Small press shops and packing lines want to take blanks or cartons of a few kilograms off a machine, turn them over if needed, and stack them. They need a five-axis palletizing robot arm that carries a load from place to place, keeps it level without attention from the programmer, and can turn it about an upright and a level axis.

We are a specialist maker and sell through automation dealers. They install the arm on their own pedestals, connect it to a separate cabinet and service it on site with ordinary tools, so wearing parts should be easy to buy. It works indoors in a fenced cell, in dry air with some dust. The load must stay up and level if power fails. This is a middle-priced product: cost matters, but not ahead of reliable daily work.

| Need | Target or limit |
|---|---|
| Yearly volume | 300 |
| Payload, centred at the tool face | 8 kg |
| Reach, waist axis to tool face | 1500 mm |
| Height of the tool axis above the mounting level, 1150 mm out | 100 to 1000 mm |
| Waist swing | at least 280° |
| Quarter turn of the waist, full load and reach | 1 s |
| Duty | 8 cycles a minute, two quarter turns each |
| Turning the load over | 180° either way |
| Turning it about the upright | one full turn |
| Repeatability | ±0.1 mm |
| Mass without cabinet | at most 175 kg |
| Supply | 220 V single phase, 3.18 kW |
| Protection | IP40 |
| Floor fixing | four M16 bolts on a 290 mm square |
| Tool face | ISO 9409-1-63-4-M6 |

## Design

**1. What the stretched arm asks of its joints**

The worst static case is 8 kg at full reach. I allow 11 kg for the wrist, 14 kg for the forearm with its drive and wiring box, 12 kg for the moving part of the lower arm, and 6 kg for the levelling linkage. These masses are estimates.

- Shoulder (J2): 9.81 × (19 × 1.14 + 14 × 0.66 + 12 × 0.35 + 6 × 0.5) = about 374 N m.
- Waist (J1): load and links have an inertia of about 56 kg m², to which turret and motor rotor add a few per cent. A quarter turn in 1 s needs 6.3 rad/s², so 352 N m. Two such turns in 7.5 s have a root-mean-square torque of 352 × √(2/7.5) = 182 N m.

**2. Keeping the load level without a motor**

A driven pitch axis could hold the wrist level. The wrist and payload pull on its pivot with 9.81 × (8 × 0.22 + 11 × 0.10) = 28 N m. A size 20 strain wave unit is rated at 34 N m, so little would be left for motion, and a sixth servo channel would be needed.

Two parallelograms do it instead, and stay true with the power off. A rear rod joins the turret to a rocker on the elbow axis. An upper rod joins the rocker to the wrist carrier.

- The rear pins stand 200 mm from their axes, 23° above the rearward level. The rod's lever is then 136 mm with the arm 70° forward and 139 mm with it 23° back.
- The upper pins stand 160 mm out, 42° above the forward level. With the forearm 30° up the lever shrinks to 160 × sin 12° = 33 mm, and the rod pulls 28 / 0.033 = 850 N. This sets the upper limit of the forearm.

The rods are 30 × 4 S355 tube: 850 N on 327 mm² is 2.6 MPa. Each eye has two 6903 bearings.

**3. Link lengths and where the elbow motor sits**

The shoulder stands 170 mm ahead of the waist. The links are 600 and 580 mm, followed by 100 mm to the upright tool axis and 120 mm to the tool face. At 70° forward, with 165° between the links, the reach is 170 + 564 + 578 + 220 = 1532 mm.

The elbow (J3) could be driven from the turret by another rod, but that rod would compete for space with the levelling linkage. A motor and reducer at the elbow weigh 8 kg and cost J2 about 44 N m. I accept that; if the mass estimates hold, J2's static load stays within its rating without a balancing spring.

**4. Five drives**

| Axis | Motor | Reducer | Rated / peak | Need |
|---|---|---|---|---|
| J1 | 750 W | cycloidal and spur pair, 118.2:1 | 226 / 678 N m | 182 rms, 352 peak |
| J2 | 2.2 kW | cycloidal, 81:1 | 412 / 1029 N m | 374 static |
| J3 | 750 W | cycloidal, 121:1 | 167 / 412 N m | about 127 static |
| J4, J5 | 200 W each | strain wave, 80:1 | 34 / 74 N m | J5 holds 8 kg up to 0.43 m off its axis |

J1 is limited by its motor: 2.39 × 118.2 × 0.8 = 226 N m. The others are limited by their reducers, whose own bearings carry the links. All five motors have brakes and multi-turn encoders.

**5. A free way through the waist**

A motor on the waist axis would block the cables. It stands 88 mm off centre, and a 19-tooth pinion drives a 69-tooth wheel round a fixed tube of 44 mm bore. Between the grommet above the tube and the clamp in the base each cable has at least 590 mm to twist over, so 160° of swing gives 271° a metre. The cables are torsion types rated for 360°.

At J4 a slip ring and a hollow shaft let the J5 lead turn with the tool. A 490 mm loop passes round the rocker to the elbow box.

**6. Iron below, aluminium above**

Mass in the base costs no joint torque, and mass close to the waist axis costs little, so the base is grey iron and the turret ductile iron. Lower arm, forearm, rocker, wrist carrier and roll housing are A356. The lower arm is a cored box with 8 mm walls; the forearm's side walls are 6 mm.

Six M14 screws hold the lower arm to its reducer. At 64 kN each and a friction of 0.15 they hold 64 × 0.275 × 0.15 = 2.64 kN m, against 2.06 kN m if an emergency stop doubles the peak. Thick 28 mm washers keep the pressure on the aluminium at 150 MPa.

**7. Making 300 a year**

- **Main castings:** sand casting suits the hollow links at this volume. It asks for draft, 2 to 3 mm of stock on most machined faces, and core openings that are plugged later. Related bearing seats are bored in one set-up.
- **Pins, shafts, caps, tool flange and adapter ring:** turned; bearing seats on the pins and the rocker shaft are ground.
- **Waist gears:** hobbed and case hardened, with ground bores.
- **Rods:** sawn, coped and welded to turned eyes in a jig; the eye seats are bored afterwards.
- **Anchor, stops, clamp jaws, zero marks:** milled.
- **Covers, elbow box, connector plate:** laser cut, and bent where needed.
- **Bought:** motors, reducers, bearings, seals, slip ring, connectors, buffers and fasteners.

**8. Assembly and service**

1. Press the cable tube into the base and fit the stop block with its encoder battery.
2. Build cap, wheel and J1 reducer into the turret. Lower it over the tube and bolt it from inside the base.
3. Fit the J1 motor, then the J2 reducer and motor.
4. Bolt on the lower arm, then the finished forearm and the rocker shaft.
5. Build the wrist on the bench; the adapter ring goes in after the output screws. Join it with one through pin, whose nut sets the taper bearings.
6. Fit upper rod, rocker, anchor and rear rod.
7. Fit the elbow box and harness, close the cable clamp, then fit the connector plate and base cover.

Keyed motor plugs, grease ports and the rear battery cover are reached from outside.

**9. Check against the brief**

| Target | Verdict |
|---|---|
| 300 a year | the chosen processes suit it; foundry and machining capacity still has to be worked out |
| 8 kg payload | not shown yet: J2 has only about 9 % in hand (374 of 412 N m), and on estimates, so the moving pieces have to be weighed, its torque over the cycle worked out and its heating tested |
| Reach 1500 mm | met, 1532 mm |
| Height 100 to 1000 mm at 1150 mm | met, −49 to 1117 mm |
| Waist swing 280° | met, 320° |
| Quarter turn in 1 s, 8 cycles a minute | torque suffices on estimated masses; to be tested |
| Turning over 180°; one upright turn | met, 360° either way on both axes |
| ±0.1 mm | to be tested |
| 175 kg | met, 155 kg estimated |
| 220 V, 3.18 kW | to be tested; motor ratings add up to 4.1 kW, so the axes must not all work at full power together; the draw over a cycle has to be worked out and a limit set in the controller |
| IP40 | rooms are closed by covers, floor and seals; to be tested |
| Load held level without power | levelling met by the rods; brake holding to be tested |
| 290 mm floor square | met, four 18 mm holes for M16 |
| ISO 9409-1-63-4-M6 | met: circle, threads and dowel fit, and an adapter ring brings the recess from 50 to 40 mm |
| Middle price | not costed |
| Wearing parts easy to buy, ordinary tools | bearings and shaft seals are standard sizes, and most screws take hexagon keys, but the slotted shaft nuts, one of them sunk in the rocker's hub, need sockets with four lugs, which have to be supplied with the arm; supply of reducers, motors and slip ring is still to be settled with their makers |

A 40 mm recess would cut through the seats of the output screws, which reach out to 47 mm. The flange therefore has a 50 mm recess, and on every arm a steel adapter ring of 50 mm outside and 40 mm inside lies in it, at the cost of one more turned part. Spots of thread locker hold the ring. Two M3 screws in its threads push it out, to reach the output screws or for a tool that centres on 50 mm.

Weak spots remain. Every axis but J2 passes 3000 rpm at full speed, where the motors give less continuous torque. The waist buffers take a jog or a braked overrun, not a full-speed crash, so a safe stop from full speed is missed. Before release, energy absorbers that catch the loaded arm at full speed and reach must replace them; their stroke and the strength of lug and stop block have to be worked out, and may take some of the 40° of swing in hand. The model still has the waist buffers. Nor is it shown that the smaller rubber buffers, two for J2 and one on the forearm's rod stop, can catch their axes at full speed; that energy must be worked out too, and stronger absorbers fitted where it is too much. Feeding is marginal at the lower arm's stop dog and the turret's shoulder motor pad, so the first castings should be cut open there.

design.py (build123d, millimetres) builds the pieces and their assembly, and ends with product, the parts list, where each made piece names the folder of its shop programs. Its other words: bodies: what moves as one, the first standing still; joins: how the copies of a body hold; joints: a tree, each at 0 in the pose drawn; loops: pins that close a linkage; couples: gears, screws, belts and cables; cables: drawn only; order: each copy with the way it comes from, and how far; show: about six seconds of the product at work; stands: false if it is held, hung or bolted down; mounted: what a wall, door or bench holds; yearly: how many are made in a year; spec: the ratings, loads, sizes and flows of such a product; turn: leaves its place by turning; drives: what moves each axis; tools: tool points with their payload. Part 1 of 5:

FILE: design.py
"""Five-axis palletizing arm, 1500 mm, 8 kg. Two parallelograms keep its wrist level."""

import math
from collections import namedtuple
from functools import cache

from build123d import *


# ---------------------------------------------------------------- ways to state a size

X, Y, Z = Vector(1, 0, 0), Vector(0, 1, 0), Vector(0, 0, 1)
LOW = (Align.CENTER, Align.CENTER, Align.MIN)
HIGH = (Align.CENTER, Align.CENTER, Align.MAX)
PITCH = {3: 0.5, 4: 0.7, 5: 0.8, 6: 1, 8: 1.25, 10: 1.5, 12: 1.75, 14: 2}
CLEAR = {3: 3.4, 4: 4.5, 5: 5.5, 6: 6.6, 8: 9, 10: 11, 14: 15.5, 16: 18}
HEAD = {3: 5.5, 4: 7, 5: 8.5, 6: 10, 8: 13, 10: 16, 14: 21}  # ISO 4762
COUNTERBORE = {5: 10, 6: 11, 8: 15, 10: 18}
SUNK_HEAD = 2.24  # ISO 10642: head over thread
DRILL_POINT, JIG_POINT = 140, 118
LEAD = 0.5  # lead-in of seats and spigots
SLIP = 0.02  # a pilot is this much under its H7 seat
TIGHT = 0.05  # an R7 seat in aluminium is this much under the ring that is pressed in
DRAFT = 1.5
BLEND = 5  # of cast corners
STOCK = 3  # left on cast faces for machining

# Holes start on a face whose normal points out of the metal. depth is that of the thread, or of the full diameter.
Holes = namedtuple("Holes", "face points d depth pitch through reamed counterbore countersink point", defaults=(0, False, False, None, 0, DRILL_POINT))
# A stepped bore from a face inward. Each step is (diameter, depth), or (diameter, depth, FIT) for an H7 seat with a lead-in.
Bore = namedtuple("Bore", "face steps")
FIT = "H7"
# A zero mark, milled from a face between two points. The two marks of an axis line up at its zero, where a pin of their width lies in both.
Line = namedtuple("Line", "face start end width depth")


def facing(normal, x=0, y=0, z=0):
    return Plane((x, y, z), x_dir=Y if abs(normal.X) > 0.9 else X, z_dir=normal)


def polar(radius, angle):
    return radius * math.cos(math.radians(angle)), radius * math.sin(math.radians(angle))


def ring(count, circle, start=0):
    return [polar(circle / 2, start + 360 * k / count) for k in range(count)]


def grid(dx, dy, x=0, y=0):
    return [(x + i * dx / 2, y + j * dy / 2) for i, j in ((-1, -1), (1, -1), (1, 1), (-1, 1))]


def tapped(face, points, m, depth, through=False, pitch=None):
    return Holes(face, points, m, depth, pitch or PITCH[m], through)


def clearance(face, points, m, depth, sunk=0, countersunk=False):
    return Holes(face, points, CLEAR[m], depth, through=True, counterbore=(COUNTERBORE[m], sunk) if sunk else None, countersink=SUNK_HEAD * m * countersunk)


def reamed(face, points, d, depth, through=False):
    return Holes(face, points, d, depth, through=through, reamed=True)


def recesses(face, points, depth):
    """The heads of the fixture's screws sink here while the face is machined."""
    return Holes(face, points, 14, depth, point=JIG_POINT)


def notch(face, radius, angle, width, depth):
    """A zero mark in a round rim."""
    return Line(face, polar(radius + width, angle), polar(radius, angle), width, depth)


def drilled_depth(holes):
    """Taps and reamers need some drilled hole under their tips."""
    return holes.depth if holes.through else holes.depth + 3 * holes.pitch + 1.5 * holes.reamed


def drilled_size(holes):
    return round(holes.d - holes.pitch - 0.2 * holes.reamed + 0.01, 1)


def lean(length, angle=DRAFT):
    return length * math.tan(math.radians(angle))


# ---------------------------------------------------------------- axes and links

SHOULDER_X, SHOULDER_Z = 170, 412
LOWER_ARM = 600
FOREARM = 580
WRIST_X = 100  # wrist pivot to the J4 axis
ROLL_DROP = 127  # wrist pivot down to the J5 axis
TOOL_X = 120  # J4 axis to the tool face
REAR_CRANK = polar(200, 157)  # from J2 and J3 to the pins of the rear rod
UPPER_CRANK = polar(160, 42)  # from J3 and the wrist pivot to the pins of the upper rod

# ---------------------------------------------------------------- bought drives

# AC servo motors. The flange lies on z = 0, the shaft points down
Motor = namedtuple("Motor", "name frame flange body cap cap_d pilot pilot_h circle screw stator journal bearing bearing_w seal collar shaft shaft_end key bore sockets grams")
MOTOR_130 = Motor("AC servo motor, 130 frame, 220 V 2.2 kW, 7 N m at 3000 rpm, with shaft seal, sockets, 24 V brake and 17-bit multi-turn encoder",
                  130, 12, 136, 50, 88, 110, 5, 145, 8, 112, 30, 55, 13, 40, 7, 22, 55, (6, 32), 0, [(23, 68), (12, 126)], 8500)
MOTOR_80 = Motor("AC servo motor, 80 frame, 220 V 750 W, 2.39 N m at 3000 rpm, 6000 rpm at most, with shaft seal, sockets, 24 V brake and 17-bit multi-turn encoder",
                 80, 8, 112, 28, 68, 70, 3, 90, 6, 70, 25, 47, 12, 35, 5, 19, 35, (6, 20), 0, [(17, 56), (12, 102)], 3300)
MOTOR_60 = Motor("hollow-shaft AC servo motor, 60 frame, 220 V 200 W, 0.64 N m at 3000 rpm, 6000 rpm at most, with shaft seal, socket, 24 V brake and 17-bit multi-turn encoder",
                 60, 7, 88, 20, 54, 50, 3, 70, 4, 53, 20, 32, 7, 28, 15, 17, 39, (3, 10), 11, [(16, 78)], 1400)
MOTOR_SEAL_W = 4  # the lip seal in the nose keeps the reducer's grease from bearing and brake
SHAFT_TAP, SHAFT_TAP_DEPTH = 6, 19  # in the ends of the solid shafts
HOLLOW_THREAD, HOLLOW_THREAD_L = 15, 10  # M15 x 1 on the ends of the hollow ones
KEY_SEAT = {6: (3.5, 2.8, 0.3), 3: (1.8, 1.4, 0.2)}  # DIN 6885: depth in the shaft and in the hub, and the chamfer
# A motor's sockets are (thread, height): power with brake, then encoder; a wrist motor has one for all. No two on one motor are alike.
OUTLET_H, ROUND_THREAD_L, ROUND_INSERT_L, ROUND_PLUG_L = 9, 7, 6, 22  # height of a socket, its thread, the plug's keyed insert, and how far the plug stands out
CORD, CORD_GROOVE, CORD_DEPTH = 1.5, 2, 1.15  # O-rings and their grooves: squeezed 23 %, filled 77 %

Cycloid = namedtuple("Cycloid", "name ratio carrier length body flange flange_z circle count screw plate bolts bolt cranks crank_r crank post pinion bore grams")
WAIST_GEAR = Cycloid("hollow two-stage cycloidal reducer, size 50C, 32.54 to 1, 490 N m", 32.54,
                     150, 76, 180, 218, (20, 68), 200, 8, 8, 24, ring(9, 120, 20), 10, 3, 54, 26, 24, 66, 53, 14600)
SHOULDER_GEAR = Cycloid("two-stage cycloidal reducer, size 40E, 81 to 1, 412 N m", 81,
                        135, 68, 160, 190, (15, 39), 175, 16, 8, 26, [(-43, 0), (43, 0), *grid(76, 56)], 14, 2, 36, 30, 34, 20, 26, 9300)
ELBOW_GEAR = Cycloid("two-stage cycloidal reducer, size 20E, 121 to 1, 167 N m", 121,
                     105, 60, 123, 145, (13, 33), 133, 16, 6, 20, [(-33, 0), (33, 0), *grid(56, 42)], 10, 2, 27, 22, 26, 14, 20, 4700)
RING_PINS, ECCENTRIC, PLANET_W = 40, 1.2, 8
CASE_START = 5  # the carrier stands this far out of the case

# Strain wave units, size 20. The mounting face lies on z = 0
WAVE_NAME = "strain wave reducer unit, size 20, 80 to 1, 34 N m, with crossed roller bearing"
WAVE_RATIO = 80
WAVE_FLANGE, WAVE_FLANGE_T = 92, 12
WAVE_BODY, WAVE_BODY_L = 72, 34
WAVE_PILOT, WAVE_PILOT_H = 70, 3
WAVE_OUTPUT, WAVE_LENGTH, WAVE_OUTPUT_T, WAVE_BORE = 60, 38, 12, 14
WAVE_TEETH_D, WAVE_TEETH_W, WAVE_HUB = 50.8, 7, 26
WAVE_SCREWS = ring(8, 82, 22.5)
WAVE_OUTPUT_SCREWS = ring(8, 36)
WAVE_WALL = 25  # between a wrist motor's flange and its reducer
GUIDE_D, GUIDE_WALL = 10, 1  # guide tube for the J5 lead
# An O-ring seals its foot in the J4 output. Its flange is shut in a pocket of the roll housing, which turns it by two flats
GUIDE_FOOT_D, GUIDE_CORD_Z = WAVE_BORE - 0.06, 6
GUIDE_FLANGE, GUIDE_FLANGE_T, GUIDE_FLATS = 20, 4, 17
GUIDE_SLOT, GUIDE_PLAY, GUIDE_FLOAT = (3, 5), 0.2, 1.5  # width and depth of the slot across its top; play at flats and slot; room to grow in the slip ring

# Capsule slip ring on the J4 motor's cap. Two dogs of its rotor slide in the guide tube's slot, so the J5 lead turns with J4 and is never twisted
SLIP_RING_D, SLIP_RING_H, SLIP_RING_FLANGE, SLIP_RING_FLANGE_T = 22, 25, 44, 3
SLIP_ROTOR_D, SLIP_ROTOR_ROOM, SLIP_RING_SOCKET = 14, 8, (15, 15)
SLIP_RING_TAPS = tapped(facing(Z, z=MOTOR_60.body + MOTOR_60.cap), ring(3, 35, 30), 3, 7, through=True)
MOTOR_COVER_D = 44  # J5 has no slip ring, so a cover on the same holes closes its encoder's room

# Circlip DIN 472, 47 x 1.75
BORECLIP_T = 1.75  # ring thickness
BORECLIP_LUG = 6.4  # height of the lugs, across the ring
BORECLIP_B = 4.4  # ring's width opposite the gap
BORECLIP_HOLE = 2.5  # plier holes
BORECLIP_GROOVE = 49.5  # groove diameter
BORECLIP_SLOT = 1.85  # groove width
BORECLIP_GAP = 7.3  # gap between the lugs, fitted

# Taper roller bearing 30204
TAPER_BORE = 20  # bore
TAPER_OD = 47  # outside diameter
TAPER_T = 15.25  # width in all, back to back
TAPER_B = 14  # width of the inner ring
TAPER_CW = 12  # width of the outer ring
TAPER_RI = 1  # inner ring: corner radius at the back, smallest
TAPER_RO = 1.0  # outer ring: corner radius at the back, smallest
TAPER_ROLLER = 6.3  # roller diameter, middle
TAPER_N = 14  # rollers
TAPER_ANGLE = 13.134  # outer raceway from the axis
TAPER_LEAN = 11.067  # roller axis from the shaft's axis
TAPER_APEX = -77.809  # height where the cones meet
TAPER_S = 87.262  # from there to the roller's middle

# Grease nipple DIN 71412 A
GREASE_D = 8  # thread, major diameter
GREASE_DEEP = 5.5  # length of the thread
GREASE_AF = 9  # hexagon, across flats
GREASE_BODY = 3  # height of the hexagon
GREASE_ANGLE = 0  # the head's lean from the thread's axis
GREASE_Z = 3  # height at which the head's axis leaves the thread's
GREASE_OUT = 0  # along the head's axis to its foot
GREASE_HEAD = 6.5  # diameter of the head's bead, which the coupler grips

# Standoff under the battery board
HEX_M = 3  # both threads, major diameter
HEX_PITCH = 0.5  # thread pitch
HEX_L = 8  # length of the hexagon, the height that it gives
HEX_STUD = 6  # stud length
HEX_AF = 5.5  # width across flats
HEX_DEPTH = 6  # female thread depth

# Bearings and seals: bore, outside, width
TAPER = (TAPER_BORE, TAPER_OD, TAPER_T)
EYE_BEARING = (17, 30, 7)  # 6903
WHEEL_BEARING, WHEEL_BALL = (60, 78, 10), 5  # 6812
# A wave washer and its shim lie on the top one. It is 6.3 high when free and gives 35 N a mm: 105 to 125 N over the 0.3 that the stack may stray
WHEEL_SPRING, WHEEL_SPRING_H, WHEEL_SHIM_T = (70, 77.5, 0.9), 3, 0.3
PIVOT_SEAL = (30, 47, 7)
TUBE_SEAL = (50, 72, 8)
SHAFT_NUT = {20: (32, 9.6), 15: (24, 8.4)}  # GUK, with a nylon insert: outside, height
BUFFER, WAIST_BUFFER, BUFFER_STUD = (20, 10), (25, 15), 10  # diameter and height; their M6 stud
HUB_WASHER = (15, 28, 5)  # thick, so that its whole face bears on the casting
ELBOW_WASHER = (10.5, 20, 3)  # 33 kN a screw press the casting with 151 MPa, and hold 1020 N m against the 833 of an emergency stop
LOCK_WASHER = (5.3, 10, 0.6)  # DIN 6798 A, on every earth terminal
PRINT_D, PRINT_THREAD, PRINT_PITCH, PRINT_PLUG_L, PRINT_WALL = 14, 20, 1.5, 10, 14  # side prints of the long cores, closed by DIN 906 plugs
PLUG_THREAD, PLUG_L = 8, 8  # grease ports, M8 x 1
CLINCH_D, CLINCH_H, CLINCH_HOLE, CLINCH_SHANK = 7.9, 2, 5.4, 0.9  # self-clinching nuts, M4
STUD_D, STUD_L = 5, 12  # self-clinching earth studs

# ---------------------------------------------------------------- base

FOOT, FOOT_T, FOOT_R = 345, 20, 28
FOOT_PAD, FOOT_RELIEF = 84, 4
BASE_H, BASE_WALL = 148, 11
BASE_RIB, BASE_RIB_T = [(85, 125), (128, 36), (170, 36), (170, 125)], 10  # radius and height of the four ribs inside
FLARE = [(159, FOOT_T), (130, 67), (113, BASE_H + STOCK)]  # radius and height at the foot, waist and top
BASE_PLATE_Z, BASE_PLATE_D = 124, 160  # machined underside of the top plate
BASE_BOX_X, BASE_BOX_W, BASE_BOX_H = -249, 160, 135
BASE_WINDOW_W, BASE_WINDOW_Z = 132, (34, 117)
WAIST_GEAR_Z = 144
TUBE_D, TUBE_BORE, TUBE_Z = 50, 44, (130, 296)  # cable tube through J1
TUBE_PRESS = 0.06
BASE_CORD = 96  # O-ring between the J1 carrier and its seat, inside the bolts
BASE_EDGE, FOOT_BLEND = 7, 12  # the round at the top of the flare, and its blend into the foot
# Spent grease leaves J1 down the carrier's bore, through a gutter under it and out of a port between two bolts
GUTTER_D, GUTTER_H, DRAIN_R, DRAIN_ANGLE, DRAIN_Z, DRAIN_D = 84, 2, 36, 80, 134, 7
BASE_TOP, BASE_UNDER, BASE_REAR = facing(Z, z=BASE_H), facing(-Z, z=BASE_PLATE_Z), facing(-X, x=BASE_BOX_X, z=(FOOT_T + BASE_BOX_H) / 2)
BASE_SEAT = Bore(BASE_TOP, [(WAIST_GEAR.carrier, BASE_H - WAIST_GEAR_Z, FIT), (GUTTER_D, BASE_H - WAIST_GEAR_Z + GUTTER_H), (TUBE_D, BASE_H - TUBE_Z[0], FIT),
                            (TUBE_BORE, BASE_H - BASE_PLATE_Z + STOCK)])
DRAIN_FACE = Plane((*polar(FLARE[2][0], DRAIN_ANGLE), DRAIN_Z), x_dir=Z, z_dir=(*polar(1, DRAIN_ANGLE), 0))
DRAIN_DROP = Holes(facing(Z, z=WAIST_GEAR_Z - GUTTER_H), [polar(DRAIN_R, DRAIN_ANGLE)], DRAIN_D, WAIST_GEAR_Z - GUTTER_H - DRAIN_Z)
DRAIN_WAY = Holes(DRAIN_FACE, [(0, 0)], DRAIN_D, FLARE[2][0] - DRAIN_R, point=JIG_POINT)
DRAIN_TAP = tapped(DRAIN_FACE, [(0, 0)], PLUG_THREAD, 12, pitch=1)
BASE_BOLT_HOLES = clearance(facing(Z, z=WAIST_GEAR_Z), WAIST_GEAR.bolts, WAIST_GEAR.bolt, WAIST_GEAR_Z - BASE_PLATE_Z)
FLOOR_HOLES = clearance(facing(-Z), grid(290, 290), 16, FOOT_T)
FLOOR_SPOTS = [Bore(facing(Z, x, y, FOOT_T), [(36, 2)]) for x, y in FLOOR_HOLES.points]
FLOOR_DOWELS = reamed(facing(-Z), [(150, 108), (150, -108)], 12, FOOT_T, through=True)
EARTH_TAP = tapped(BASE_UNDER, [(0, 40)], 5, 11)  # on the near side, across the tube from the drain
BASE_COVER_D, BASE_COVER_T = 322, 2  # it closes the hollow from below, in a rebate between the pads
BASE_COVER_SEAT = Bore(facing(-Z, z=FOOT_RELIEF), [(BASE_COVER_D + 2, BASE_COVER_T)])
BASE_COVER_TAPS = tapped(BASE_COVER_SEAT.face.offset(-BASE_COVER_T), ring(8, 308, 22.5), 4, 8)

PLATE_W, PLATE_H, PLATE_T = 154, 110, 4  # connector plate
PLATE_SCREWS = [*grid(144, 98), (-72, 0), (72, 0)]
PLATE_TAPS = tapped(BASE_REAR, PLATE_SCREWS, 5, 10)
# Heavy-duty connectors: place, length of flange, body and cut-out, span of the screws, and rows of contacts. They differ in size and gender.
Socket = namedtuple("Socket", "at flange body cut span contacts male")
POWER_SOCKET = Socket((-12, 0), 93, 69, 65, 83, (6, 7), True)  # size 10B: motors and brakes
SIGNAL_SOCKET = Socket((38, 0), 80, 56, 52, 70, (4, 6), False)  # size 6B: encoders
SOCKETS = (POWER_SOCKET, SIGNAL_SOCKET)
SOCKET_W, SOCKET_CUT_W, SOCKET_SPAN_W, SOCKET_FLANGE_T, SOCKET_H = 43, 35, 32, 4.5, 29
AIR_AT, AIR_THREAD = (-50, -20), 12
RATING_W, RATING_H, RATING_T, RATING_X, RATING_Z = 72, 72, 1, -196, 86
RATING_FACE = Plane((RATING_X, -BASE_BOX_W / 2 + lean(RATING_Z - FOOT_T), RATING_Z), x_dir=X, z_dir=(0, -1, lean(1)))
RATING_TAPS = tapped(RATING_FACE, grid(62, 62), 3, 6)

# The stop block stands on the base's box, holds the J1 buffers and houses the encoder battery.
BLOCK_X, BLOCK_W, BLOCK_H = (-203, -117), 84, 74
STOP_LUG_X, STOP_LUG_W = 158, 28  # the turret's lug
DOG_X, DOG_H, DOG_BUFFER_R, WAIST_STOP = (-175, -138), 26, 149, 163  # the lug lies flat on a buffer at this angle of J1
DOG_FACES = [Plane(Rot(Z=side * WAIST_STOP) * facing(-side * Y, DOG_BUFFER_R, side * (STOP_LUG_W / 2 + WAIST_BUFFER[1]), BLOCK_H + DOG_H / 2).location) for side in (-1, 1)]
BLOCK_SCREWS = grid(20, 62, x=-140)
BLOCK_DOWELS = reamed(facing(Z, z=BASE_BOX_H), [(-140, -12), (-140, 12)], 10, 10)
BLOCK_DOWEL_HOLES = reamed(facing(-Z), BLOCK_DOWELS.points, 10, 11)
BLOCK_HOLES = clearance(facing(Z, z=BLOCK_H), BLOCK_SCREWS, 10, BLOCK_H, sunk=BLOCK_H - 35)
BLOCK_TAPS = tapped(facing(Z, z=BASE_BOX_H), BLOCK_SCREWS, 10, BASE_BOX_H - BASE_WINDOW_Z[1], through=True)
BLOCK_REAR = facing(-X, x=BLOCK_X[0], z=BLOCK_H / 2)
BATTERY_ROOM, BATTERY_ROOM_R = (72, 54, 31), 6.5
BATTERY_WAY_X, BATTERY_WAY_D = -194, 12
BLOCK_WAY = Holes(facing(-Z), [(BATTERY_WAY_X, 0)], BATTERY_WAY_D, (BLOCK_H - BATTERY_ROOM[1]) / 2, through=True)
BASE_WAY = Holes(BLOCK_TAPS.face, BLOCK_WAY.points, BATTERY_WAY_D, BLOCK_TAPS.depth, through=True)
COVER_T = 2
COVER_TAPS = tapped(BLOCK_REAR, grid(72, 64), 4, 8)
DOG_TAPS = [tapped(face, [(0, 0)], 6, BUFFER_STUD + 1) for face in DOG_FACES]
DOG_LINE = Line(facing(Z, z=BLOCK_H + DOG_H), (DOG_X[1] + 3, 0), (DOG_X[1] - 15, 0), 4, 2)
BOARD, BOARD_R, BOARD_HOLE, BOARD_PLUG = (66, 48, 1.6), 2, 3.2, (0, 17)
CELL_Y, CELL_PEG = -7.5, 2.6  # the cell holder and its two pegs
CELL_PEGS = [(-23.2, CELL_Y + 6), (23.2, CELL_Y - 6)]
BOARD_TAPS = tapped(BLOCK_REAR.offset(-BATTERY_ROOM[2]), grid(58, 40), 3, 8)

# ---------------------------------------------------------------- turret

TURRET_Z = WAIST_GEAR_Z + WAIST_GEAR.flange_z[1]
TURRET_PARTING = -14
TURRET_FLANGE_D, TURRET_FLANGE_Z = 250, 234
DRUM_D, DRUM_Z = 210, 289
GEAR_ROOM_D, GEAR_ROOM_Z = 168, 270
MODULE, WHEEL_TEETH, PINION_TEETH, BACKLASH = 2, 69, 19, 0.08  # first stage of J1
WAIST_MOTOR_ANGLE, WAIST_MOTOR_Z = 120, 284
WAIST_MOTOR_AT = polar(MODULE * (WHEEL_TEETH + PINION_TEETH) / 2, WAIST_MOTOR_ANGLE)
WAIST_MOTOR_FACE = Plane((*WAIST_MOTOR_AT, WAIST_MOTOR_Z), x_dir=(*polar(1, WAIST_MOTOR_ANGLE), 0), z_dir=Z)
WAIST_MOTOR_PAD, PINION_ROOM_D, PINION_ROOM_Z = 84, 64, 236
CAP_D, CAP_TOP, CAP_FLANGE_D, CAP_FLANGE_Z = 90, 323, 116, (GEAR_ROOM_Z, 276)  # cable cap on the J1 axis
CAP_CORD_Z, CAP_PLAY = 13, 0.07  # height of its O-ring, and the play in its seat
CAP_SCREWS = ring(4, 103, 15)
HOUSING_R, HOUSING_Y, HOUSING_BACK, HOUSING_EDGE = 109, -68, 8, 18  # round housing of J2
UPRIGHT_FOOT, UPRIGHT_BLEND = [(42, 226), (92, 226)], 25
UPRIGHT_POCKET, UPRIGHT_POCKET_Y = [(138, 267, 3), (190, 305, 3), (138, 305, 4)], -36
BUTTRESS, BUTTRESS_Y = [(46, 228), (90, 228), (222, 338), (222, 360), (108, 360), (62, 284)], 36
BUTTRESS_POCKET, BUTTRESS_POCKET_Y = [(116, 276, 6), (178, 328, 6), (116, 328, 6)], 2  # its floor is the grease room's wall
SHOULDER_PAD, SHOULDER_MOTOR_Y = 134, 46
SHOULDER_ROOM = [(77, -40), (96, -34), (96, -10), (50, -6)]  # radius and y of the grease room
# The stops of J2: a dog behind the lower arm's hub meets a buffer on the top lug, or one in a notch of the rear flank
ARM_DOG_ANGLE, ARM_DOG_W, ARM_DOG_R, ARM_DOG_Y = 174, 44, (113, 131), (-94, -44)
SHOULDER_STOPS, SHOULDER_BUFFER_R, SHOULDER_BUFFER_Y = (-71, 25.5), 119, -55
TOP_LUG_FRONT, TOP_LUG_H, TOP_LUG_Y = 31, 24, -67  # its front edge from the J2 axis, its height over the housing, and its near side
TOP_LUG_FACE = facing(Z, SHOULDER_X + 20, -28, SHOULDER_Z + HOUSING_R + TOP_LUG_H)
LIFTING_TAP = tapped(TOP_LUG_FACE, [(0, 0)], 12, 22)  # for an eye bolt DIN 580, over the centre of gravity with J2 26 degrees forward and the forearm folded
ZERO_PAD = (22, 30, 4)  # zero mark of J2: height, width, how far it stands out
ELBOW_PAD = (14, 18, 99, -50)  # zero marks of J3: height, length, and x and y of the one on the forearm
ELBOW_PAD_Y = -72  # where the one on the lower arm begins
ANCHOR_Y, ANCHOR_X = -138, SHOULDER_X + REAR_CRANK[0]
ANCHOR_PAD, ANCHOR_PAD_Z = (52, 44), 267
TURRET_UNDER = facing(-Z, z=TURRET_Z)
TURRET_NOTCH = notch(TURRET_UNDER, TURRET_FLANGE_D / 2, 180, 4, 19)
TURRET_SEAT = Bore(TURRET_UNDER, [(WAIST_GEAR.body, 9, FIT)])
CAP_SEAT = Bore(facing(-Z, z=GEAR_ROOM_Z), [(CAP_FLANGE_D + 1, CAP_FLANGE_Z[1] - GEAR_ROOM_Z), (CAP_D, DRUM_Z - GEAR_ROOM_Z + 1, FIT)])
WAIST_CASE_TAPS = tapped(TURRET_UNDER, ring(WAIST_GEAR.count, WAIST_GEAR.circle), WAIST_GEAR.screw, 15)
CAP_TAPS = tapped(facing(-Z, z=CAP_FLANGE_Z[1]), CAP_SCREWS, 4, 6)
WAIST_MOTOR_SEAT = Bore(WAIST_MOTOR_FACE, [(MOTOR_80.pilot, 6, FIT)])
WAIST_MOTOR_TAPS = tapped(WAIST_MOTOR_FACE, ring(4, MOTOR_80.circle, 45), MOTOR_80.screw, 7.5)  # they stop short of the grease
WAIST_MOTOR_FLAT = (WAIST_MOTOR_PAD + 20, WAIST_MOTOR_PAD + 20, 8, 10, -10)  # length, width, radius and middle of the milled flat
TURRET_EARTH_TAP = tapped(WAIST_MOTOR_FACE, [(-14, -52)], 5, 11)
SHOULDER_FACE, SHOULDER_MOTOR_FACE = facing(-Y, SHOULDER_X, HOUSING_Y, SHOULDER_Z), facing(Y, SHOULDER_X, SHOULDER_MOTOR_Y, SHOULDER_Z)
SHOULDER_NOTCH = notch(SHOULDER_FACE, HOUSING_R, 0, 4, 10)
SHOULDER_SEAT = Bore(SHOULDER_FACE, [(SHOULDER_GEAR.body, 34, FIT)])
SHOULDER_CASE_TAPS = tapped(SHOULDER_FACE, ring(SHOULDER_GEAR.count, SHOULDER_GEAR.circle), SHOULDER_GEAR.screw, 18)
SHOULDER_MOTOR_SEAT = Bore(SHOULDER_MOTOR_FACE, [(MOTOR_130.pilot, 8, FIT)])
SHOULDER_MOTOR_TAPS = tapped(SHOULDER_MOTOR_FACE, ring(4, MOTOR_130.circle, 45), MOTOR_130.screw, 16)
ANCHOR_FACE = facing(-Y, ANCHOR_X, ANCHOR_Y, ANCHOR_PAD_Z)
ANCHOR_TAPS = tapped(ANCHOR_FACE, grid(28, 26), 6, 14)
ANCHOR_DOWELS = reamed(ANCHOR_FACE, [(0, -13), (0, 13)], 6, 10)
GREASE_ANGLES, GREASE_Y = (11.25, 168.75), -50  # between two case screws
GREASE_FACES = [facing(Vector(c, 0, s), SHOULDER_X, GREASE_Y, SHOULDER_Z).offset(HOUSING_R + 0.6) for c, s in (polar(1, a) for a in GREASE_ANGLES)]
SHOULDER_PORTS = [tapped(face, [(0, 0)], PLUG_THREAD, 26, True, 1) for face in GREASE_FACES]
WAIST_PORTS = [tapped(facing(Z, z=DRUM_Z), [(-70, -14), (40, 62)], PLUG_THREAD, DRUM_Z - GEAR_ROOM_Z, True, 1),  # two vents on top and the inlet behind
               tapped(facing(-X, -DRUM_D / 2 + 1, TURRET_PARTING, 248), [(0, 0)], PLUG_THREAD, 22, True, 1)]

WHEEL_Z, WHEEL_W, WHEEL_HUB, WHEEL_HUB_H = 249, 18, 65, 4
WHEEL_HOLES = clearance(facing(Z, z=WHEEL_W), ring(6, 79), 5, WHEEL_W, sunk=6)
WHEEL_FLANGE, WHEEL_FLANGE_T = 92, 11  # on the reducer's centre gear
CENTRE_BEARING_Z = 65  # over the carrier's face: the centre gear's lower bearing, which takes its weight
PINION_W, PINION_L, PINION_HUB = 20, 31, 32
WHEEL_BORE = Bore(facing(-Z), [(WHEEL_BEARING[0], WHEEL_W + WHEEL_HUB_H, FIT)])
PINION_BORE = Bore(facing(Z, z=PINION_L), [(MOTOR_80.shaft, PINION_L, FIT)])
CAP_ROOM, CAP_LID = 56, 8
CAP_BEARING_Z = WHEEL_Z + WHEEL_W + WHEEL_HUB_H
CONDUIT_D, POWER_D, LEAD_D, EARTH_D = 16, 9, 6, 3  # the arm cable, the power cables of J1 and J2, the other leads, and earth wires
GROMMET_FLANGE, GROMMET_L, BUSH_BORE = (52, 3), 9, 40  # a grommet grips the cables in the cap; under the tube they turn freely in a bush
GROMMET_WAYS = {"arm": ((0, -11), CONDUIT_D), "shoulder power": ((13, 5.5), POWER_D), "shoulder encoder": ((-5, 15), LEAD_D), "waist power": ((-13, 5.5), POWER_D),
                "waist encoder": ((5, 15), LEAD_D), "earth": ((0, 4), EARTH_D)}
GROMMET_SQUEEZE = 0.05  # its ways are this share under their cables

# Strain relief of the harness: two jaws on a shelf inside the connector plate take its weight and the twist of J1 ahead of the sockets
JAW, JAW_X, JAW_SQUEEZE, JAW_MOUTH = (20, 100, 15), -170, 0.1, 0.8  # width, length and height; drawn shut, they flatten each cable by this share; the grooves' chamfer
JAW_WAYS = {"arm": -21, "earth": -9, "waist power": 0, "shoulder power": 12, "waist encoder": 24, "shoulder encoder": 33}
JAW_GROOVES = [Holes(facing(side * X, side * JAW[0] / 2, y, JAW_SQUEEZE * d / 2), [(0, 0)], d, JAW[0], through=True, countersink=d + 2 * JAW_MOUTH)
               for side in (1, -1) for y, d in ((y, GROMMET_WAYS[way][1]) for way, y in JAW_WAYS.items())]
JAW_HOLES = clearance(facing(-Z, z=-JAW[2]), [(0, -44), (0, 44)], 4, JAW[2])
SHELF_Z, SHELF_T, SHELF_BEND_R, SHELF_END = 46, 3, 3, JAW_X + JAW[0] / 2
SHELF_EARS, SHELF_EAR_W, SHELF_SCREW_Z, SHELF_EAR_Z = (-44, 13), 12, 58, 65  # one ear stands between the sockets' inserts
SHELF_NUT_HOLES = Holes(facing(Z, JAW_X, z=SHELF_Z), JAW_HOLES.points, CLINCH_HOLE, SHELF_T, through=True)
SHELF_HOLES = clearance(facing(X, BASE_BOX_X + SHELF_T), [(y, SHELF_SCREW_Z) for y in SHELF_EARS], 5, SHELF_T)
JAW_Z = SHELF_Z + JAW[2]

# ---------------------------------------------------------------- lower arm, about the J2 axis

ARM_PARTING, ARM_WALL = -97, 8
ARM_ROWS = [  # height, half width, outer face, inner face, outer edge, inner edge
    (0, 109, -150, -66, 18, 3), (40, 103, -150, -66, 18, 3), (80, 88, -150, -66, 19, 4), (120, 72, -150, -70, 20, 7),
    (160, 62, -151, -76, 21, 10), (240, 53, -152, -82, 21, 11), (330, 47, -151, -85, 20, 10), (400, 44, -147, -85, 19, 10),
    (460, 47, -140, -82, 18, 10), (510, 58, -130, -73, 17, 9), (545, 72, -122, -64, 15, 7), (575, 81, -117, -59, 14, 6), (LOWER_ARM, 84, -115, -58, 13, 6)]
ARM_CROWN = [(-118, LOWER_ARM - 10), (-112, LOWER_ARM + 35), (-103, LOWER_ARM + 90)]  # y and z: the outer face leans on over the elbow
ARM_ROOM = (108, 514)  # cored from here to there
ARM_RIBS, ARM_RIB_T, RIB_H = (275, 335), 6, 9  # ring ribs inside, thinner than the wall so that they freeze before it
ARM_CORE_HOLES, CORE_PLUG_D, CORE_PLUG_H = (215, 395), 36, 6
ARM_PRINTS, ARM_PRINT_Y = (240, 400), -113  # heights of the core's side prints in the rear face
HUB_Y, HUB_RECESS, HUB_RECESS_Y, HUB_SKIRT, HUB_SKIRT_Y = -69.5, 174, -128, 197, -100
SHOULDER_GEAR_Y = HOUSING_Y - SHOULDER_GEAR.flange_z[1]
FOREARM_Y = 39  # half width over its machined faces
ELBOW_GEAR_Y = -FOREARM_Y - ELBOW_GEAR.flange_z[1]
ELBOW_BOSS_D, ELBOW_BOSS_Y, ELBOW_SKIRT, ELBOW_SKIRT_Y = 165, -40.5, 151, -65
ELBOW_RECESS, ELBOW_RECESS_Y, STUB_Y = 134, -103, -100
STUB_FLANGE_D, STUB_FLANGE_T, STUB_PILOT, STUB_PILOT_H = 114, 8, 30, 5
HOLDER_BOSS_D, HOLDER_BOSSES = 38, [(143, -153), (442, -146)]  # height and face of the conduit holders' bosses
# The floor of each skirt is faced with its seat, so that it passes the reducer's case by 1 mm whatever the casting does
HUB_SEAT = Bore(facing(Y, y=HUB_SKIRT_Y), [(SHOULDER_GEAR.flange + 2, STOCK), (SHOULDER_GEAR.carrier, HUB_SKIRT_Y - SHOULDER_GEAR_Y, FIT)])
ELBOW_SEAT = Bore(facing(Y, y=ELBOW_SKIRT_Y, z=LOWER_ARM), [(ELBOW_GEAR.flange + 2, STOCK), (ELBOW_GEAR.carrier, ELBOW_SKIRT_Y - ELBOW_GEAR_Y, FIT)])
HUB_FLOOR, HUB_FLOOR_Y = Bore(facing(-Y, y=HUB_RECESS_Y), [(155, STOCK)]), HUB_RECESS_Y + STOCK
HUB_POCKET, HUB_POCKET_DEPTH = (34, 90, 16), 3  # width, length and corner of the pocket round each column of bolts
HUB_POCKET_FACES = [facing(-Y, side * 40.5, HUB_FLOOR_Y) for side in (-1, 1)]
HUB_HOLES = clearance(facing(-Y, y=HUB_FLOOR_Y + HUB_POCKET_DEPTH), SHOULDER_GEAR.bolts, SHOULDER_GEAR.bolt, SHOULDER_GEAR_Y - HUB_FLOOR_Y - HUB_POCKET_DEPTH)
HUB_JACK_TAP, HUB_PLUG_L = tapped(facing(-Y, y=HUB_FLOOR_Y), [(0, 0)], 14, SHOULDER_GEAR_Y - HUB_FLOOR_Y, True, 1.5), 10  # a screw here pushes the arm off the carrier; a plug closes it
STUB_SEAT = Bore(facing(-Y, y=ELBOW_RECESS_Y, z=LOWER_ARM), [(STUB_FLANGE_D + 4, STUB_Y - ELBOW_RECESS_Y), (STUB_PILOT, ELBOW_GEAR_Y - ELBOW_RECESS_Y + 1, FIT)])
STUB_FACE = facing(-Y, y=STUB_Y, z=LOWER_ARM)
ELBOW_POCKET_W, ELBOW_POCKET_DEPTH = ELBOW_WASHER[1] + 2, 14  # a curved pocket takes the heads and washers of each column of screws
ELBOW_COLUMNS = [sorted((p for p in ELBOW_GEAR.bolts if side * p[0] > 0), key=lambda p: p[1]) for side in (-1, 1)]
ELBOW_HOLES = clearance(STUB_FACE.offset(-ELBOW_POCKET_DEPTH), ELBOW_GEAR.bolts, ELBOW_GEAR.bolt, ELBOW_GEAR_Y - STUB_Y - ELBOW_POCKET_DEPTH)
ELBOW_RELIEFS = recesses(ELBOW_SEAT.face, ELBOW_GEAR.bolts[:2], 12)
STUB_TAPS = tapped(STUB_FACE, ring(12, 102, 15), 6, 14)
HUB_RIM, ELBOW_RIM = facing(Y, y=HUB_Y), facing(Y, y=ELBOW_BOSS_Y, z=LOWER_ARM)
HUB_FACED_R, HUB_FACED_W, HUB_FACED_ANGLE = 112, 40, 62  # the rim is faced inside the dog, and by one more pass across the arm
HUB_NOTCH = notch(HUB_RIM, ARM_ROWS[0][1], 0, 4, 12)
ELBOW_NOTCH = notch(ELBOW_RIM, (ELBOW_BOSS_D + ELBOW_PAD[1]) / 2 - 1, 0, 4, 19)
HOLDER_TAPS = [tapped(facing(-Y, y=y, z=z), [(0, 0)], 6, 10) for z, y in HOLDER_BOSSES]


def plug_seat(face, d):
    """A spot face, and a seat with a shoulder for a core plug."""
    return Bore(face, [(d + 9, 2), (d, 2 + LEAD + CORE_PLUG_H, FIT)])


ARM_PLUG_SEATS = [plug_seat(facing(Y, y=y, z=z), CORE_PLUG_D) for z, y in zip(ARM_CORE_HOLES, (-81, -85))]
HOLDER_H = 25

# ---------------------------------------------------------------- rods, rocker and anchor

ROD_D, ROD_WALL, ROD_Y, ROD_SAWN = 30, 4, -111, 17  # the tube is sawn this far from each eye's axis, then coped
EYE_D, EYE_L, EYE_LIP, EYE_LIP_D = 48, 32, 3, 25
EYE_TAPS = tapped(facing(Z, z=EYE_L / 2), ring(4, 39, 45), 3, 8)
EYE_CAP_T = 4
BOSS_Y = (-162, -129)  # of the pin bosses on rocker and anchor
PIN_D, PIN_FLANGE_T, PIN_THREAD, PIN_THREAD_L = 20, 5, 10, 14.5
PIN_SCREWS = ring(4, 35, 45)
LUG_Y, LUG_SPACER_D = (-60, -40), 46
ANCHOR_T, ANCHOR_FOOT, ANCHOR_WAIST = 20, (52, -ANCHOR_PAD[1] / 2, 28), (30, 110)  # foot: width, bottom and top; waist: width and height
ANCHOR_PIN_Z = SHOULDER_Z + REAR_CRANK[1] - ANCHOR_PAD_Z
ANCHOR_HOLES = clearance(facing(-Y, y=ANCHOR_Y - ANCHOR_T), ANCHOR_TAPS.points, 6, ANCHOR_T, sunk=6)
ANCHOR_DOWEL_HOLES = reamed(facing(Y, y=ANCHOR_Y), ANCHOR_DOWELS.points, 6, 11)
ANCHOR_BORE = Bore(facing(-Y, y=BOSS_Y[0], z=ANCHOR_PIN_Z), [(PIN_D, BOSS_Y[1] - BOSS_Y[0], FIT)])
ANCHOR_PIN_TAPS = tapped(ANCHOR_BORE.face, PIN_SCREWS, 4, 10)
ROCKER_HUB_D, ROCKER_HUB_Y, ROCKER_PARTING = 68, (BOSS_Y[0], -115), -149
SPOKE, SPOKE_T, ROCKER_BOW = 22, 24, 24  # the bow rises this far over its chord
ROCKER_CONE_Y, TAPER_CORED = -124, 37
ROCKER_CUP_Y = (ROCKER_CONE_Y - TAPER[2] - BORECLIP_T, ROCKER_CONE_Y - TAPER[2])  # a circlip parts the two cups, so that their seats are one bore
ROCKER_OUTER, ROCKER_INNER = (Bore(facing(side * Y, y=y), [(TAPER[1] - TIGHT, ROCKER_HUB_Y[1] - ROCKER_HUB_Y[0] - 1, FIT)]) for side, y in zip((-1, 1), ROCKER_HUB_Y))
ROCKER_GROOVE = facing(-Y, y=sum(ROCKER_CUP_Y) / 2 + BORECLIP_SLOT / 2)
ROCKER_CAP_T, ROCKER_CAP_TAPS = 8, tapped(ROCKER_OUTER.face, ring(4, 56.5, 0), 4, 10)
ROCKER_PIN_BORES = [Bore(facing(-Y, x, BOSS_Y[0], z), ANCHOR_BORE.steps) for x, z in (REAR_CRANK, UPPER_CRANK)]
ROCKER_HOLD = Holes(facing(-Y, y=ROCKER_PARTING - SPOKE_T / 2), [(x / 2, z / 2) for x, z in (REAR_CRANK, UPPER_CRANK)], 5.5, SPOKE_T, through=True)  # for the fixture
ROCKER_PIN_TAPS = [tapped(bore.face, PIN_SCREWS, 4, 10) for bore in ROCKER_PIN_BORES]

# ---------------------------------------------------------------- forearm, about the J3 axis

FOREARM_WALL = 6
FOREARM_ROWS = [  # distance, bottom, top, half width, and how far the edges are rounded: near bottom, near top, far top, far bottom
    (0, -82, 82, 42, 5, 5, 18, 18), (30, -76, 80, 42, 6, 6, 16, 18), (65, -62, 77, 41.5, 10, 8, 13, 18), (105, -54, 74, 38, 17, 10, 10, 18), (180, -47, 67, 38, 19, 10, 10, 19),
    (330, -39, 54, 38, 17, 10, 10, 17), (440, -35, 45, 38, 15, 10, 10, 15), (510, -33, 39, 38, 12, 9, 9, 12), (550, -32, 35, 41, 6, 6, 6, 6), (FOREARM, -32, 32, 41.5, 4, 4, 4, 4)]
FOREARM_ROOM, FOREARM_CORE_HOLES, FOREARM_PLUG_D, FOREARM_PLUG_BOSS_D = (92, 526), (190, 440), 30, 46
FOREARM_PRINTS = (164, 474)  # the core's side prints in the flat on top
FACET = 0.44  # the lower edges are nearly flat
FOREARM_RIB_X = 260
FOREARM_FACED = 182  # the hub is faced over this length
SPINE_Z, SPINE_SLOPE = 80, 4.8  # the flat on top
SPINE = Plane((0, 0, SPINE_Z), x_dir=(1, 0, -lean(1, SPINE_SLOPE)), z_dir=(lean(1, SPINE_SLOPE), 0, 1))
FOREARM_PRINT_TAPS = tapped(SPINE, [(x, 0) for x in FOREARM_PRINTS], PRINT_THREAD, PRINT_WALL + 2, True, PRINT_PITCH)
ELBOW_ROOM = [(58, -8), (52, -6), (52, 16), (32, 20)]  # radius and y of the grease room
ELBOW_FACE, ELBOW_MOTOR_FACE = facing(-Y, y=-FOREARM_Y), facing(Y, y=FOREARM_Y)
ELBOW_CASE_SEAT = Bore(ELBOW_FACE, [(ELBOW_GEAR.body, 30, FIT)])
ELBOW_CASE_TAPS = tapped(ELBOW_FACE, ring(ELBOW_GEAR.count, ELBOW_GEAR.circle, 11.25), ELBOW_GEAR.screw, 12)
ELBOW_MOTOR_SEAT = Bore(ELBOW_MOTOR_FACE, [(MOTOR_80.pilot, FOREARM_Y - ELBOW_ROOM[-1][1] + 3, FIT)])
ELBOW_MOTOR_TAPS = tapped(ELBOW_MOTOR_FACE, ring(4, MOTOR_80.circle, 45), MOTOR_80.screw, 14)
ELBOW_PORTS = tapped(ELBOW_MOTOR_FACE.offset(-7), ring(2, 93, 90), PLUG_THREAD, 16, True, 1)
ELBOW_PORT_MOUTHS = recesses(ELBOW_MOTOR_FACE, ELBOW_PORTS.points, 5)
FOREARM_LINE = Line(facing(-Y, ELBOW_PAD[2], ELBOW_PAD[3]), (-ELBOW_PAD[0], 0), (ELBOW_PAD[0], 0), 4, 2)
TIP_CONE_Y = 29
TIP_CUP_Y = TIP_CONE_Y - TAPER[2]  # each cup stands on a circlip, so that their seats are one bore
TIP_BORES = [Bore(facing(side * Y, FOREARM, side * FOREARM_Y), [(TAPER[1] - TIGHT, FOREARM_Y + 1, FIT)]) for side in (-1, 1)]
TIP_GROOVES = [facing(-Y, FOREARM, y) for y in (BORECLIP_SLOT - TIP_CUP_Y, TIP_CUP_Y)]
TIP_HOLD = Holes(ELBOW_FACE, [(FOREARM - 40, 0)], 6.8, 2 * FOREARM_Y, through=True)  # for the fixture's screw, behind the carrier's ears
TIP_HOLD_MOUTHS = [recesses(face, TIP_HOLD.points, 5) for face in (ELBOW_FACE, ELBOW_MOTOR_FACE)]
FOREARM_PLUG_SEATS = [plug_seat(facing(Y, x, 38, 8), FOREARM_PLUG_D) for x in FOREARM_CORE_HOLES]
CLIP_X, CLIP_Y, CLIP_SPAN = [212 + 96 * k for k in range(4)], -9, 28
CLIP_TAPS = tapped(SPINE, [(x, CLIP_Y + side * CLIP_SPAN / 2) for x in CLIP_X for side in (-1, 1)], 4, 9, through=True)
STOP_X, STOP_Y, STOP_ROOT, STOP_ROOT_Z, STOP_ARM = 365, -40, (30, 14), (-14, 22), (22, 84)  # rod stop: root width and thickness, arm width and length
STOP_FACE = facing(-Y, STOP_X, STOP_Y)
STOP_TAPS = tapped(STOP_FACE, [(-7.5, 12), (7.5, 12)], 6, 13)
STOP_HOLES = clearance(facing(-Y, y=-STOP_ROOT[1]), STOP_TAPS.points, 6, STOP_ROOT[1])
STOP_BUFFER_TAP = tapped(facing(Z, y=ROD_Y - STOP_Y), [(0, 0)], 6, -STOP_ROOT_Z[0], through=True)

# The elbow box, in its own frame on the forearm's flat: x forward, z up from the flat.
BOX_X, BOX_L, BOX_Y, BOX_H = 52, 146, (-35, 59), 180
SHEET, BEND_R, BEND_K, BOX_RETURN = 2, 2, 0.38, 16
BRACKET_T, BRACKET_H, BRACKET_L = 3, 22, 108
BRACKET_SCREWS = grid(60, 36, x=-5)
BRACKET_TAPS = tapped(SPINE, [(BOX_X + x, y) for x, y in BRACKET_SCREWS], 5, 10)
BOX_EARTH_AT = (25, 0)
BOX_EARTH_TAP = tapped(SPINE, [(BOX_X + BOX_EARTH_AT[0], BOX_EARTH_AT[1])], 5, 12)
BOX_STUD_AT, LID_STUD_AT = (-40, 55), (20, 155)  # earth studs in the near face and in the lid
BOX_FOOT_SCREWS = [(x, 14) for x in (-44, 0, 44)]
BOX_LID_SCREWS = grid(BOX_L - 18, 120, y=100)
FITTING_AT, FITTING_THREAD, FITTING_D, FITTING_L = (4, 140), 25, 36, 45  # straight fitting on the near face: it leads the arm cable out square, beyond the rocker's reach
BOX_FRONT_WAYS = [(12, 48), (-12, 32), (38, 32)]  # y and z: J4 lead, J5 lead, air outlet
BOX_REAR_WAYS = [(8, 34), (36, 34)]  # J3 leads
GLAND_THREAD = 12
JUNCTION, JUNCTION_AT, JUNCTION_PITCH = (92, 26, 16), (-8, 100), 18  # socket strip inside the near face
JUNCTION_SCREWS, JUNCTION_THREAD, JUNCTION_PLUG = [(-12, 8), (12, 8)], 10, (14, 12, 10)
JUNCTION_CODES, CODE_RIB = (-5, -2.5, 0, 2.5), 1.5  # each plug has its rib in another place, and fits only its own way
PANEL_NUT = {GLAND_THREAD: (15, 3), FITTING_THREAD: (30, 4)}  # across flats, height

# ---------------------------------------------------------------- wrist carrier, about the wrist pivot

CARRIER_W, CARRIER_CORNER = 94, 25
CARRIER_FRONT, CARRIER_UNDER = WRIST_X + CARRIER_W / 2, -20
# The rod's pull twists the carrier, so it is a closed box round the J4 motor, with a cross wall right in front of the ears
CARRIER_ROOM, CARRIER_ROOM_X = (90, 67, 21), WRIST_X - 4  # length, width and corner of the motor's room, and its middle
CARRIER_FORK_X, CARRIER_FORK_Y = 35, 41  # the room for the forearm's tip
CARRIER_FAR_EDGE = [(CARRIER_FORK_X, 50), (85, 50), (120, 14)]  # x and z of the far wall's edge
EAR_D, EAR_Y, LUG_D = 64, 61, 46

CARRIER_BACK_EDGE = [(30, 31), (66, 45), (97, 100)]  # x and z of the near wall's edge, from the ear to the lug
CARRIER_FRONT_EDGE = [(-CARRIER_ROOM[1] / 2, 70), (-8, 33), (36, 14)]  # y and z of the front wall's edge, from the lug down
TURN_FACE_Z = -23
TURN_FACE, TURN_MOTOR_FACE = facing(-Z, WRIST_X, z=TURN_FACE_Z), facing(Z, WRIST_X, z=TURN_FACE_Z + WAVE_WALL)
WAVE_SEAT = [(WAVE_PILOT, WAVE_PILOT_H + 1, FIT), (MOTOR_60.pilot, WAVE_WALL + STOCK, FIT)]
TURN_SEAT = Bore(TURN_FACE, WAVE_SEAT)
TURN_CASE_TAPS = tapped(TURN_FACE, WAVE_SCREWS, 5, 10)
TURN_MOTOR_TAPS = tapped(TURN_MOTOR_FACE, ring(4, MOTOR_60.circle, 45), MOTOR_60.screw, 11)
TURN_MOTOR_PAD = (CARRIER_ROOM[0] - 2, CARRIER_ROOM[1] - 2, CARRIER_ROOM[2] - 1, CARRIER_ROOM_X - WRIST_X)  # length, width, radius and middle of the milled floor
WRIST_PIN_FLANGE, WRIST_PIN_FLANGE_T = 58, 5
EAR_BORES = [Bore(facing(side * Y, y=side * EAR_Y), [(PIVOT_SEAL[0], EAR_Y - FOREARM_Y, FIT)]) for side in (-1, 1)]
EAR_TAPS = tapped(EAR_BORES[0].face, ring(4, 45), 4, 10)
LUG_BORE = Bore(facing(-Y, UPPER_CRANK[0], LUG_Y[0], UPPER_CRANK[1]), [(PIN_D, LUG_Y[1] - LUG_Y[0] + STOCK, FIT)])
LUG_SPOT = Bore(facing(Y, UPPER_CRANK[0], -CARRIER_ROOM[1] / 2, UPPER_CRANK[1]), [(28, -CARRIER_ROOM[1] / 2 - LUG_Y[1])])
LUG_NECK, LUG_NECK_D = [(108, -19, 15), (118, -33, 104)], 54  # the axis of the swelling under the lug

# ---------------------------------------------------------------- roll housing and tool flange, about the point where J4 and J5 cross

BARREL_D, BARREL_ROOM, BARREL_FRONT = 104, 90, 58
SCOOP = [(-61, 54), (-22, -6), (38, -54)]  # x and z of the slanting rear edge; its lip clears the tools for the neck screws
NECK_D, NECK_Z = WAVE_FLANGE, 85
NECK_FLOOR_Z = ROLL_DROP + TURN_FACE_Z - WAVE_LENGTH
NECK_SEAT = Bore(facing(Z, z=NECK_Z), [(WAVE_BODY + 3, NECK_Z - NECK_FLOOR_Z - 3), (WAVE_OUTPUT, NECK_Z - NECK_FLOOR_Z, FIT)])
NECK_POCKET, NECK_POCKET_DEPTH = (GUIDE_FLANGE + 1, GUIDE_FLATS + GUIDE_PLAY, 4), GUIDE_FLANGE_T + GUIDE_PLAY
NECK_WAY = Holes(facing(Z, z=NECK_FLOOR_Z), [(0, 0)], 16, NECK_FLOOR_Z - BARREL_ROOM / 2, through=True)  # for the J5 lead
OUTPUT_GRIP = 11  # under the heads of the output screws
NECK_HOLES = clearance(facing(-Z, z=BARREL_ROOM / 2 - 7), WAVE_OUTPUT_SCREWS, 6, NECK_FLOOR_Z - BARREL_ROOM / 2 + 7, sunk=NECK_FLOOR_Z - OUTPUT_GRIP - BARREL_ROOM / 2 + 7)
ROLL_FACE, ROLL_MOTOR_FACE = facing(X, BARREL_FRONT), facing(-X, BARREL_FRONT - WAVE_WALL)
ROLL_NOTCH = notch(ROLL_FACE, BARREL_D / 2, 0, 2, 5)  # on the far side
ROLL_SEAT = Bore(ROLL_FACE, WAVE_SEAT)
ROLL_MOTOR_SPOT = Bore(ROLL_MOTOR_FACE.offset(STOCK), [(BARREL_ROOM - 4, STOCK)])
ROLL_CASE_TAPS = tapped(ROLL_FACE, WAVE_SCREWS, 5, 10)
ROLL_MOTOR_TAPS = tapped(ROLL_MOTOR_FACE, ring(4, MOTOR_60.circle, 45), MOTOR_60.screw, 11)
MARK, MARK_LINE = (12, 12, 5), 0.6  # zero marks of J4: width, height, thickness; their engraved line
MARK_TAP = tapped(facing(X, NECK_D / 2, z=NECK_Z - MARK[1] / 2), [(0, 0)], 3, 8.5, through=True)

TOOL_L, TOOL_ROOM, TOOL_EDGE = TOOL_X - BARREL_FRONT - 1, 98, 3
TOOL_FLOOR = TOOL_X - BARREL_FRONT - WAVE_LENGTH
# The flange has an unbroken 50 H7 recess, as on other arms of this class: the 40 of ISO 9409-1-63 would run through the output screws' seats
TOOL_PILOT, TOOL_PILOT_H = 50, 6
# So a ring in the recess brings it to 40. Spots of thread locker hold it, and screws in its two threads push it out
ADAPTER_PILOT, ADAPTER_H = 40, TOOL_PILOT_H - 0.1
TOOL_NOTCH = notch(facing(-Z, z=-TOOL_L), BARREL_D / 2, 0, 2, 5)
TOOL_HOLES = clearance(facing(Z), WAVE_OUTPUT_SCREWS, 6, TOOL_FLOOR, sunk=TOOL_FLOOR - OUTPUT_GRIP)
TOOL_TAPS = tapped(facing(Z), ring(8, 63, 90)[1:], 6, 12)  # the circle, threads and dowel of ISO 9409-1-63-4-M6
TOOL_DOWEL = reamed(facing(Z), ring(8, 63, 90)[:1], 6, 8)

# Turned outlines as (radius, z), from the free end toward the chuck.
BEARING_SEAT = 0.01  # play at a ring that slides on (g6), and the light press at one that a shoulder stops (k6, M7)
JOURNAL_R = (EYE_BEARING[0] - BEARING_SEAT) / 2
PIN_JOURNAL = 2 * EYE_BEARING[2] - 0.3  # the locknut clamps the inner rings, not the pin


def pin_end(z):
    """Thread, journal and shoulder of a rod pin, whose shoulder lies at z."""
    tip, step, r = z + PIN_JOURNAL + PIN_THREAD_L, z + PIN_JOURNAL, JOURNAL_R
    return [(PIN_THREAD / 2 - 1, tip), (PIN_THREAD / 2, tip - 1), (PIN_THREAD / 2, step), (r - LEAD, step), (r, step - LEAD), (r, z), ((PIN_D - SLIP) / 2 - 0.3, z),
            ((PIN_D - SLIP) / 2, z - 0.3)]


PIN_RELIEF = (7.6, 2.5)  # diameter and width of the thread's relief
ROD_PIN_SHOULDER = ROD_Y - EYE_L / 2 + EYE_LIP - BOSS_Y[0]
ROD_PIN = [*pin_end(ROD_PIN_SHOULDER), ((PIN_D - SLIP) / 2, 0), (EYE_D / 2, 0), (EYE_D / 2, 1 - PIN_FLANGE_T), (EYE_D / 2 - 1, -PIN_FLANGE_T)]
ROD_PIN_HOLES = clearance(facing(-Z, z=-PIN_FLANGE_T), PIN_SCREWS, 4, PIN_FLANGE_T, countersunk=True)
LUG_PIN_SHOULDER = LUG_Y[0] - (ROD_Y + EYE_L / 2 - EYE_LIP)
LUG_SPACER_L, LUG_PILOT_L = LUG_PIN_SHOULDER - EYE_LIP - 2, LUG_Y[1] - LUG_Y[0] - 1
LUG_PIN = [*pin_end(LUG_PIN_SHOULDER), ((PIN_D - SLIP) / 2, LUG_SPACER_L), (LUG_SPACER_D / 2 - 1, LUG_SPACER_L), (LUG_SPACER_D / 2, LUG_SPACER_L - 1), (LUG_SPACER_D / 2, 0),
           ((PIN_D - SLIP) / 2, 0), ((PIN_D - SLIP) / 2, LEAD - LUG_PILOT_L), ((PIN_D - SLIP) / 2 - LEAD, -LUG_PILOT_L)]
LUG_PIN_TAP = tapped(facing(-Z, z=-LUG_PILOT_L), [(0, 0)], 8, 18)
CONE_R, SEAL_R = (TAPER[0] + BEARING_SEAT) / 2, (PIVOT_SEAL[0] - SLIP) / 2
# One pin slides through both ears and both cones. Its nut sets their preload through a sleeve, which floats in the far ear
WRIST_PIN_SHOULDER, SLIDE_R = EAR_Y - TIP_CONE_Y, (TAPER[0] - BEARING_SEAT) / 2
WRIST_SLEEVE_L, WRIST_NUT_Z = WRIST_PIN_SHOULDER + 1, 2 * EAR_Y + 1
NUT_RELIEF = (18.4, 2)  # diameter and width, behind M20 x 1
WRIST_PIN_END = WRIST_NUT_Z + SHAFT_NUT[20][1] + 2.4
WRIST_PIN = [(SLIDE_R - 1, WRIST_PIN_END), (SLIDE_R, WRIST_PIN_END - 1), (SLIDE_R, WRIST_PIN_SHOULDER), (SEAL_R - 0.6, WRIST_PIN_SHOULDER),
             (SEAL_R, WRIST_PIN_SHOULDER - 1.5), (SEAL_R, 0), (WRIST_PIN_FLANGE / 2, 0), (WRIST_PIN_FLANGE / 2, 1 - WRIST_PIN_FLANGE_T), (WRIST_PIN_FLANGE / 2 - 1, -WRIST_PIN_FLANGE_T)]
WRIST_PIN_CENTRE = 4  # its centre hole
WRIST_SLEEVE = [(SEAL_R - 0.6, WRIST_SLEEVE_L), (SEAL_R, WRIST_SLEEVE_L - 1.5), (SEAL_R, LEAD), (SEAL_R - LEAD, 0)]
WRIST_SLEEVE_BORES = [Bore(facing(way, z=z), [(TAPER[0] + SLIP, WRIST_SLEEVE_L, FIT)]) for way, z in ((Z, WRIST_SLEEVE_L), (-Z, 0))]
WRIST_PIN_HOLES = clearance(facing(-Z, z=-WRIST_PIN_FLANGE_T), EAR_TAPS.points, 4, WRIST_PIN_FLANGE_T, countersunk=True)
WRIST_PIN_TAP = tapped(WRIST_PIN_HOLES.face, [(0, 0)], 8, 14)  # for the puller
STUB_SHOULDER = STUB_Y - ROCKER_CONE_Y
STUB_NUT_Z = STUB_SHOULDER + 2 * TAPER[2] + BORECLIP_T
STUB_END = STUB_NUT_Z + SHAFT_NUT[20][1] + 1.4
STUB = [(TAPER[0] / 2 - 0.8, STUB_END), (TAPER[0] / 2, STUB_END - 0.8), (TAPER[0] / 2, STUB_NUT_Z - 0.5), (CONE_R, STUB_NUT_Z - 1), (CONE_R, STUB_SHOULDER),
        (SEAL_R - 0.6, STUB_SHOULDER), (SEAL_R, STUB_SHOULDER - 1.5), (SEAL_R, STUB_FLANGE_T + 4), (SEAL_R + 4, STUB_FLANGE_T),
        (STUB_FLANGE_D / 2 - 1, STUB_FLANGE_T), (STUB_FLANGE_D / 2, STUB_FLANGE_T - 1), (STUB_FLANGE_D / 2, 0), ((STUB_PILOT - SLIP) / 2, 0),
        ((STUB_PILOT - SLIP) / 2, LEAD - STUB_PILOT_H), ((STUB_PILOT - SLIP) / 2 - LEAD, -STUB_PILOT_H)]
STUB_HOLES = clearance(facing(Z, z=STUB_FLANGE_T), STUB_TAPS.points, 6, STUB_FLANGE_T)
EYE_SPIGOT = EYE_L - EYE_LIP - 2 * EYE_BEARING[2]
EYE_CAP = [(EYE_BEARING[1] / 2 - 0.05 - LEAD, EYE_SPIGOT), (EYE_BEARING[1] / 2 - 0.05, EYE_SPIGOT - LEAD), (EYE_BEARING[1] / 2 - 0.05, 0), (EYE_D / 2, 0),
           (EYE_D / 2, LEAD - EYE_CAP_T), (EYE_D / 2 - LEAD, -EYE_CAP_T)]
EYE_CAP_ROOM = Bore(facing(Z, z=EYE_SPIGOT), [(EYE_LIP_D, EYE_SPIGOT + 1)])
EYE_CAP_HOLES = clearance(facing(-Z, z=-EYE_CAP_T), EYE_TAPS.points, 3, EYE_CAP_T, countersunk=True)
EYE_BORE = Bore(EYE_TAPS.face, [(EYE_BEARING[1], EYE_L - EYE_LIP, FIT), (EYE_LIP_D, EYE_L)])
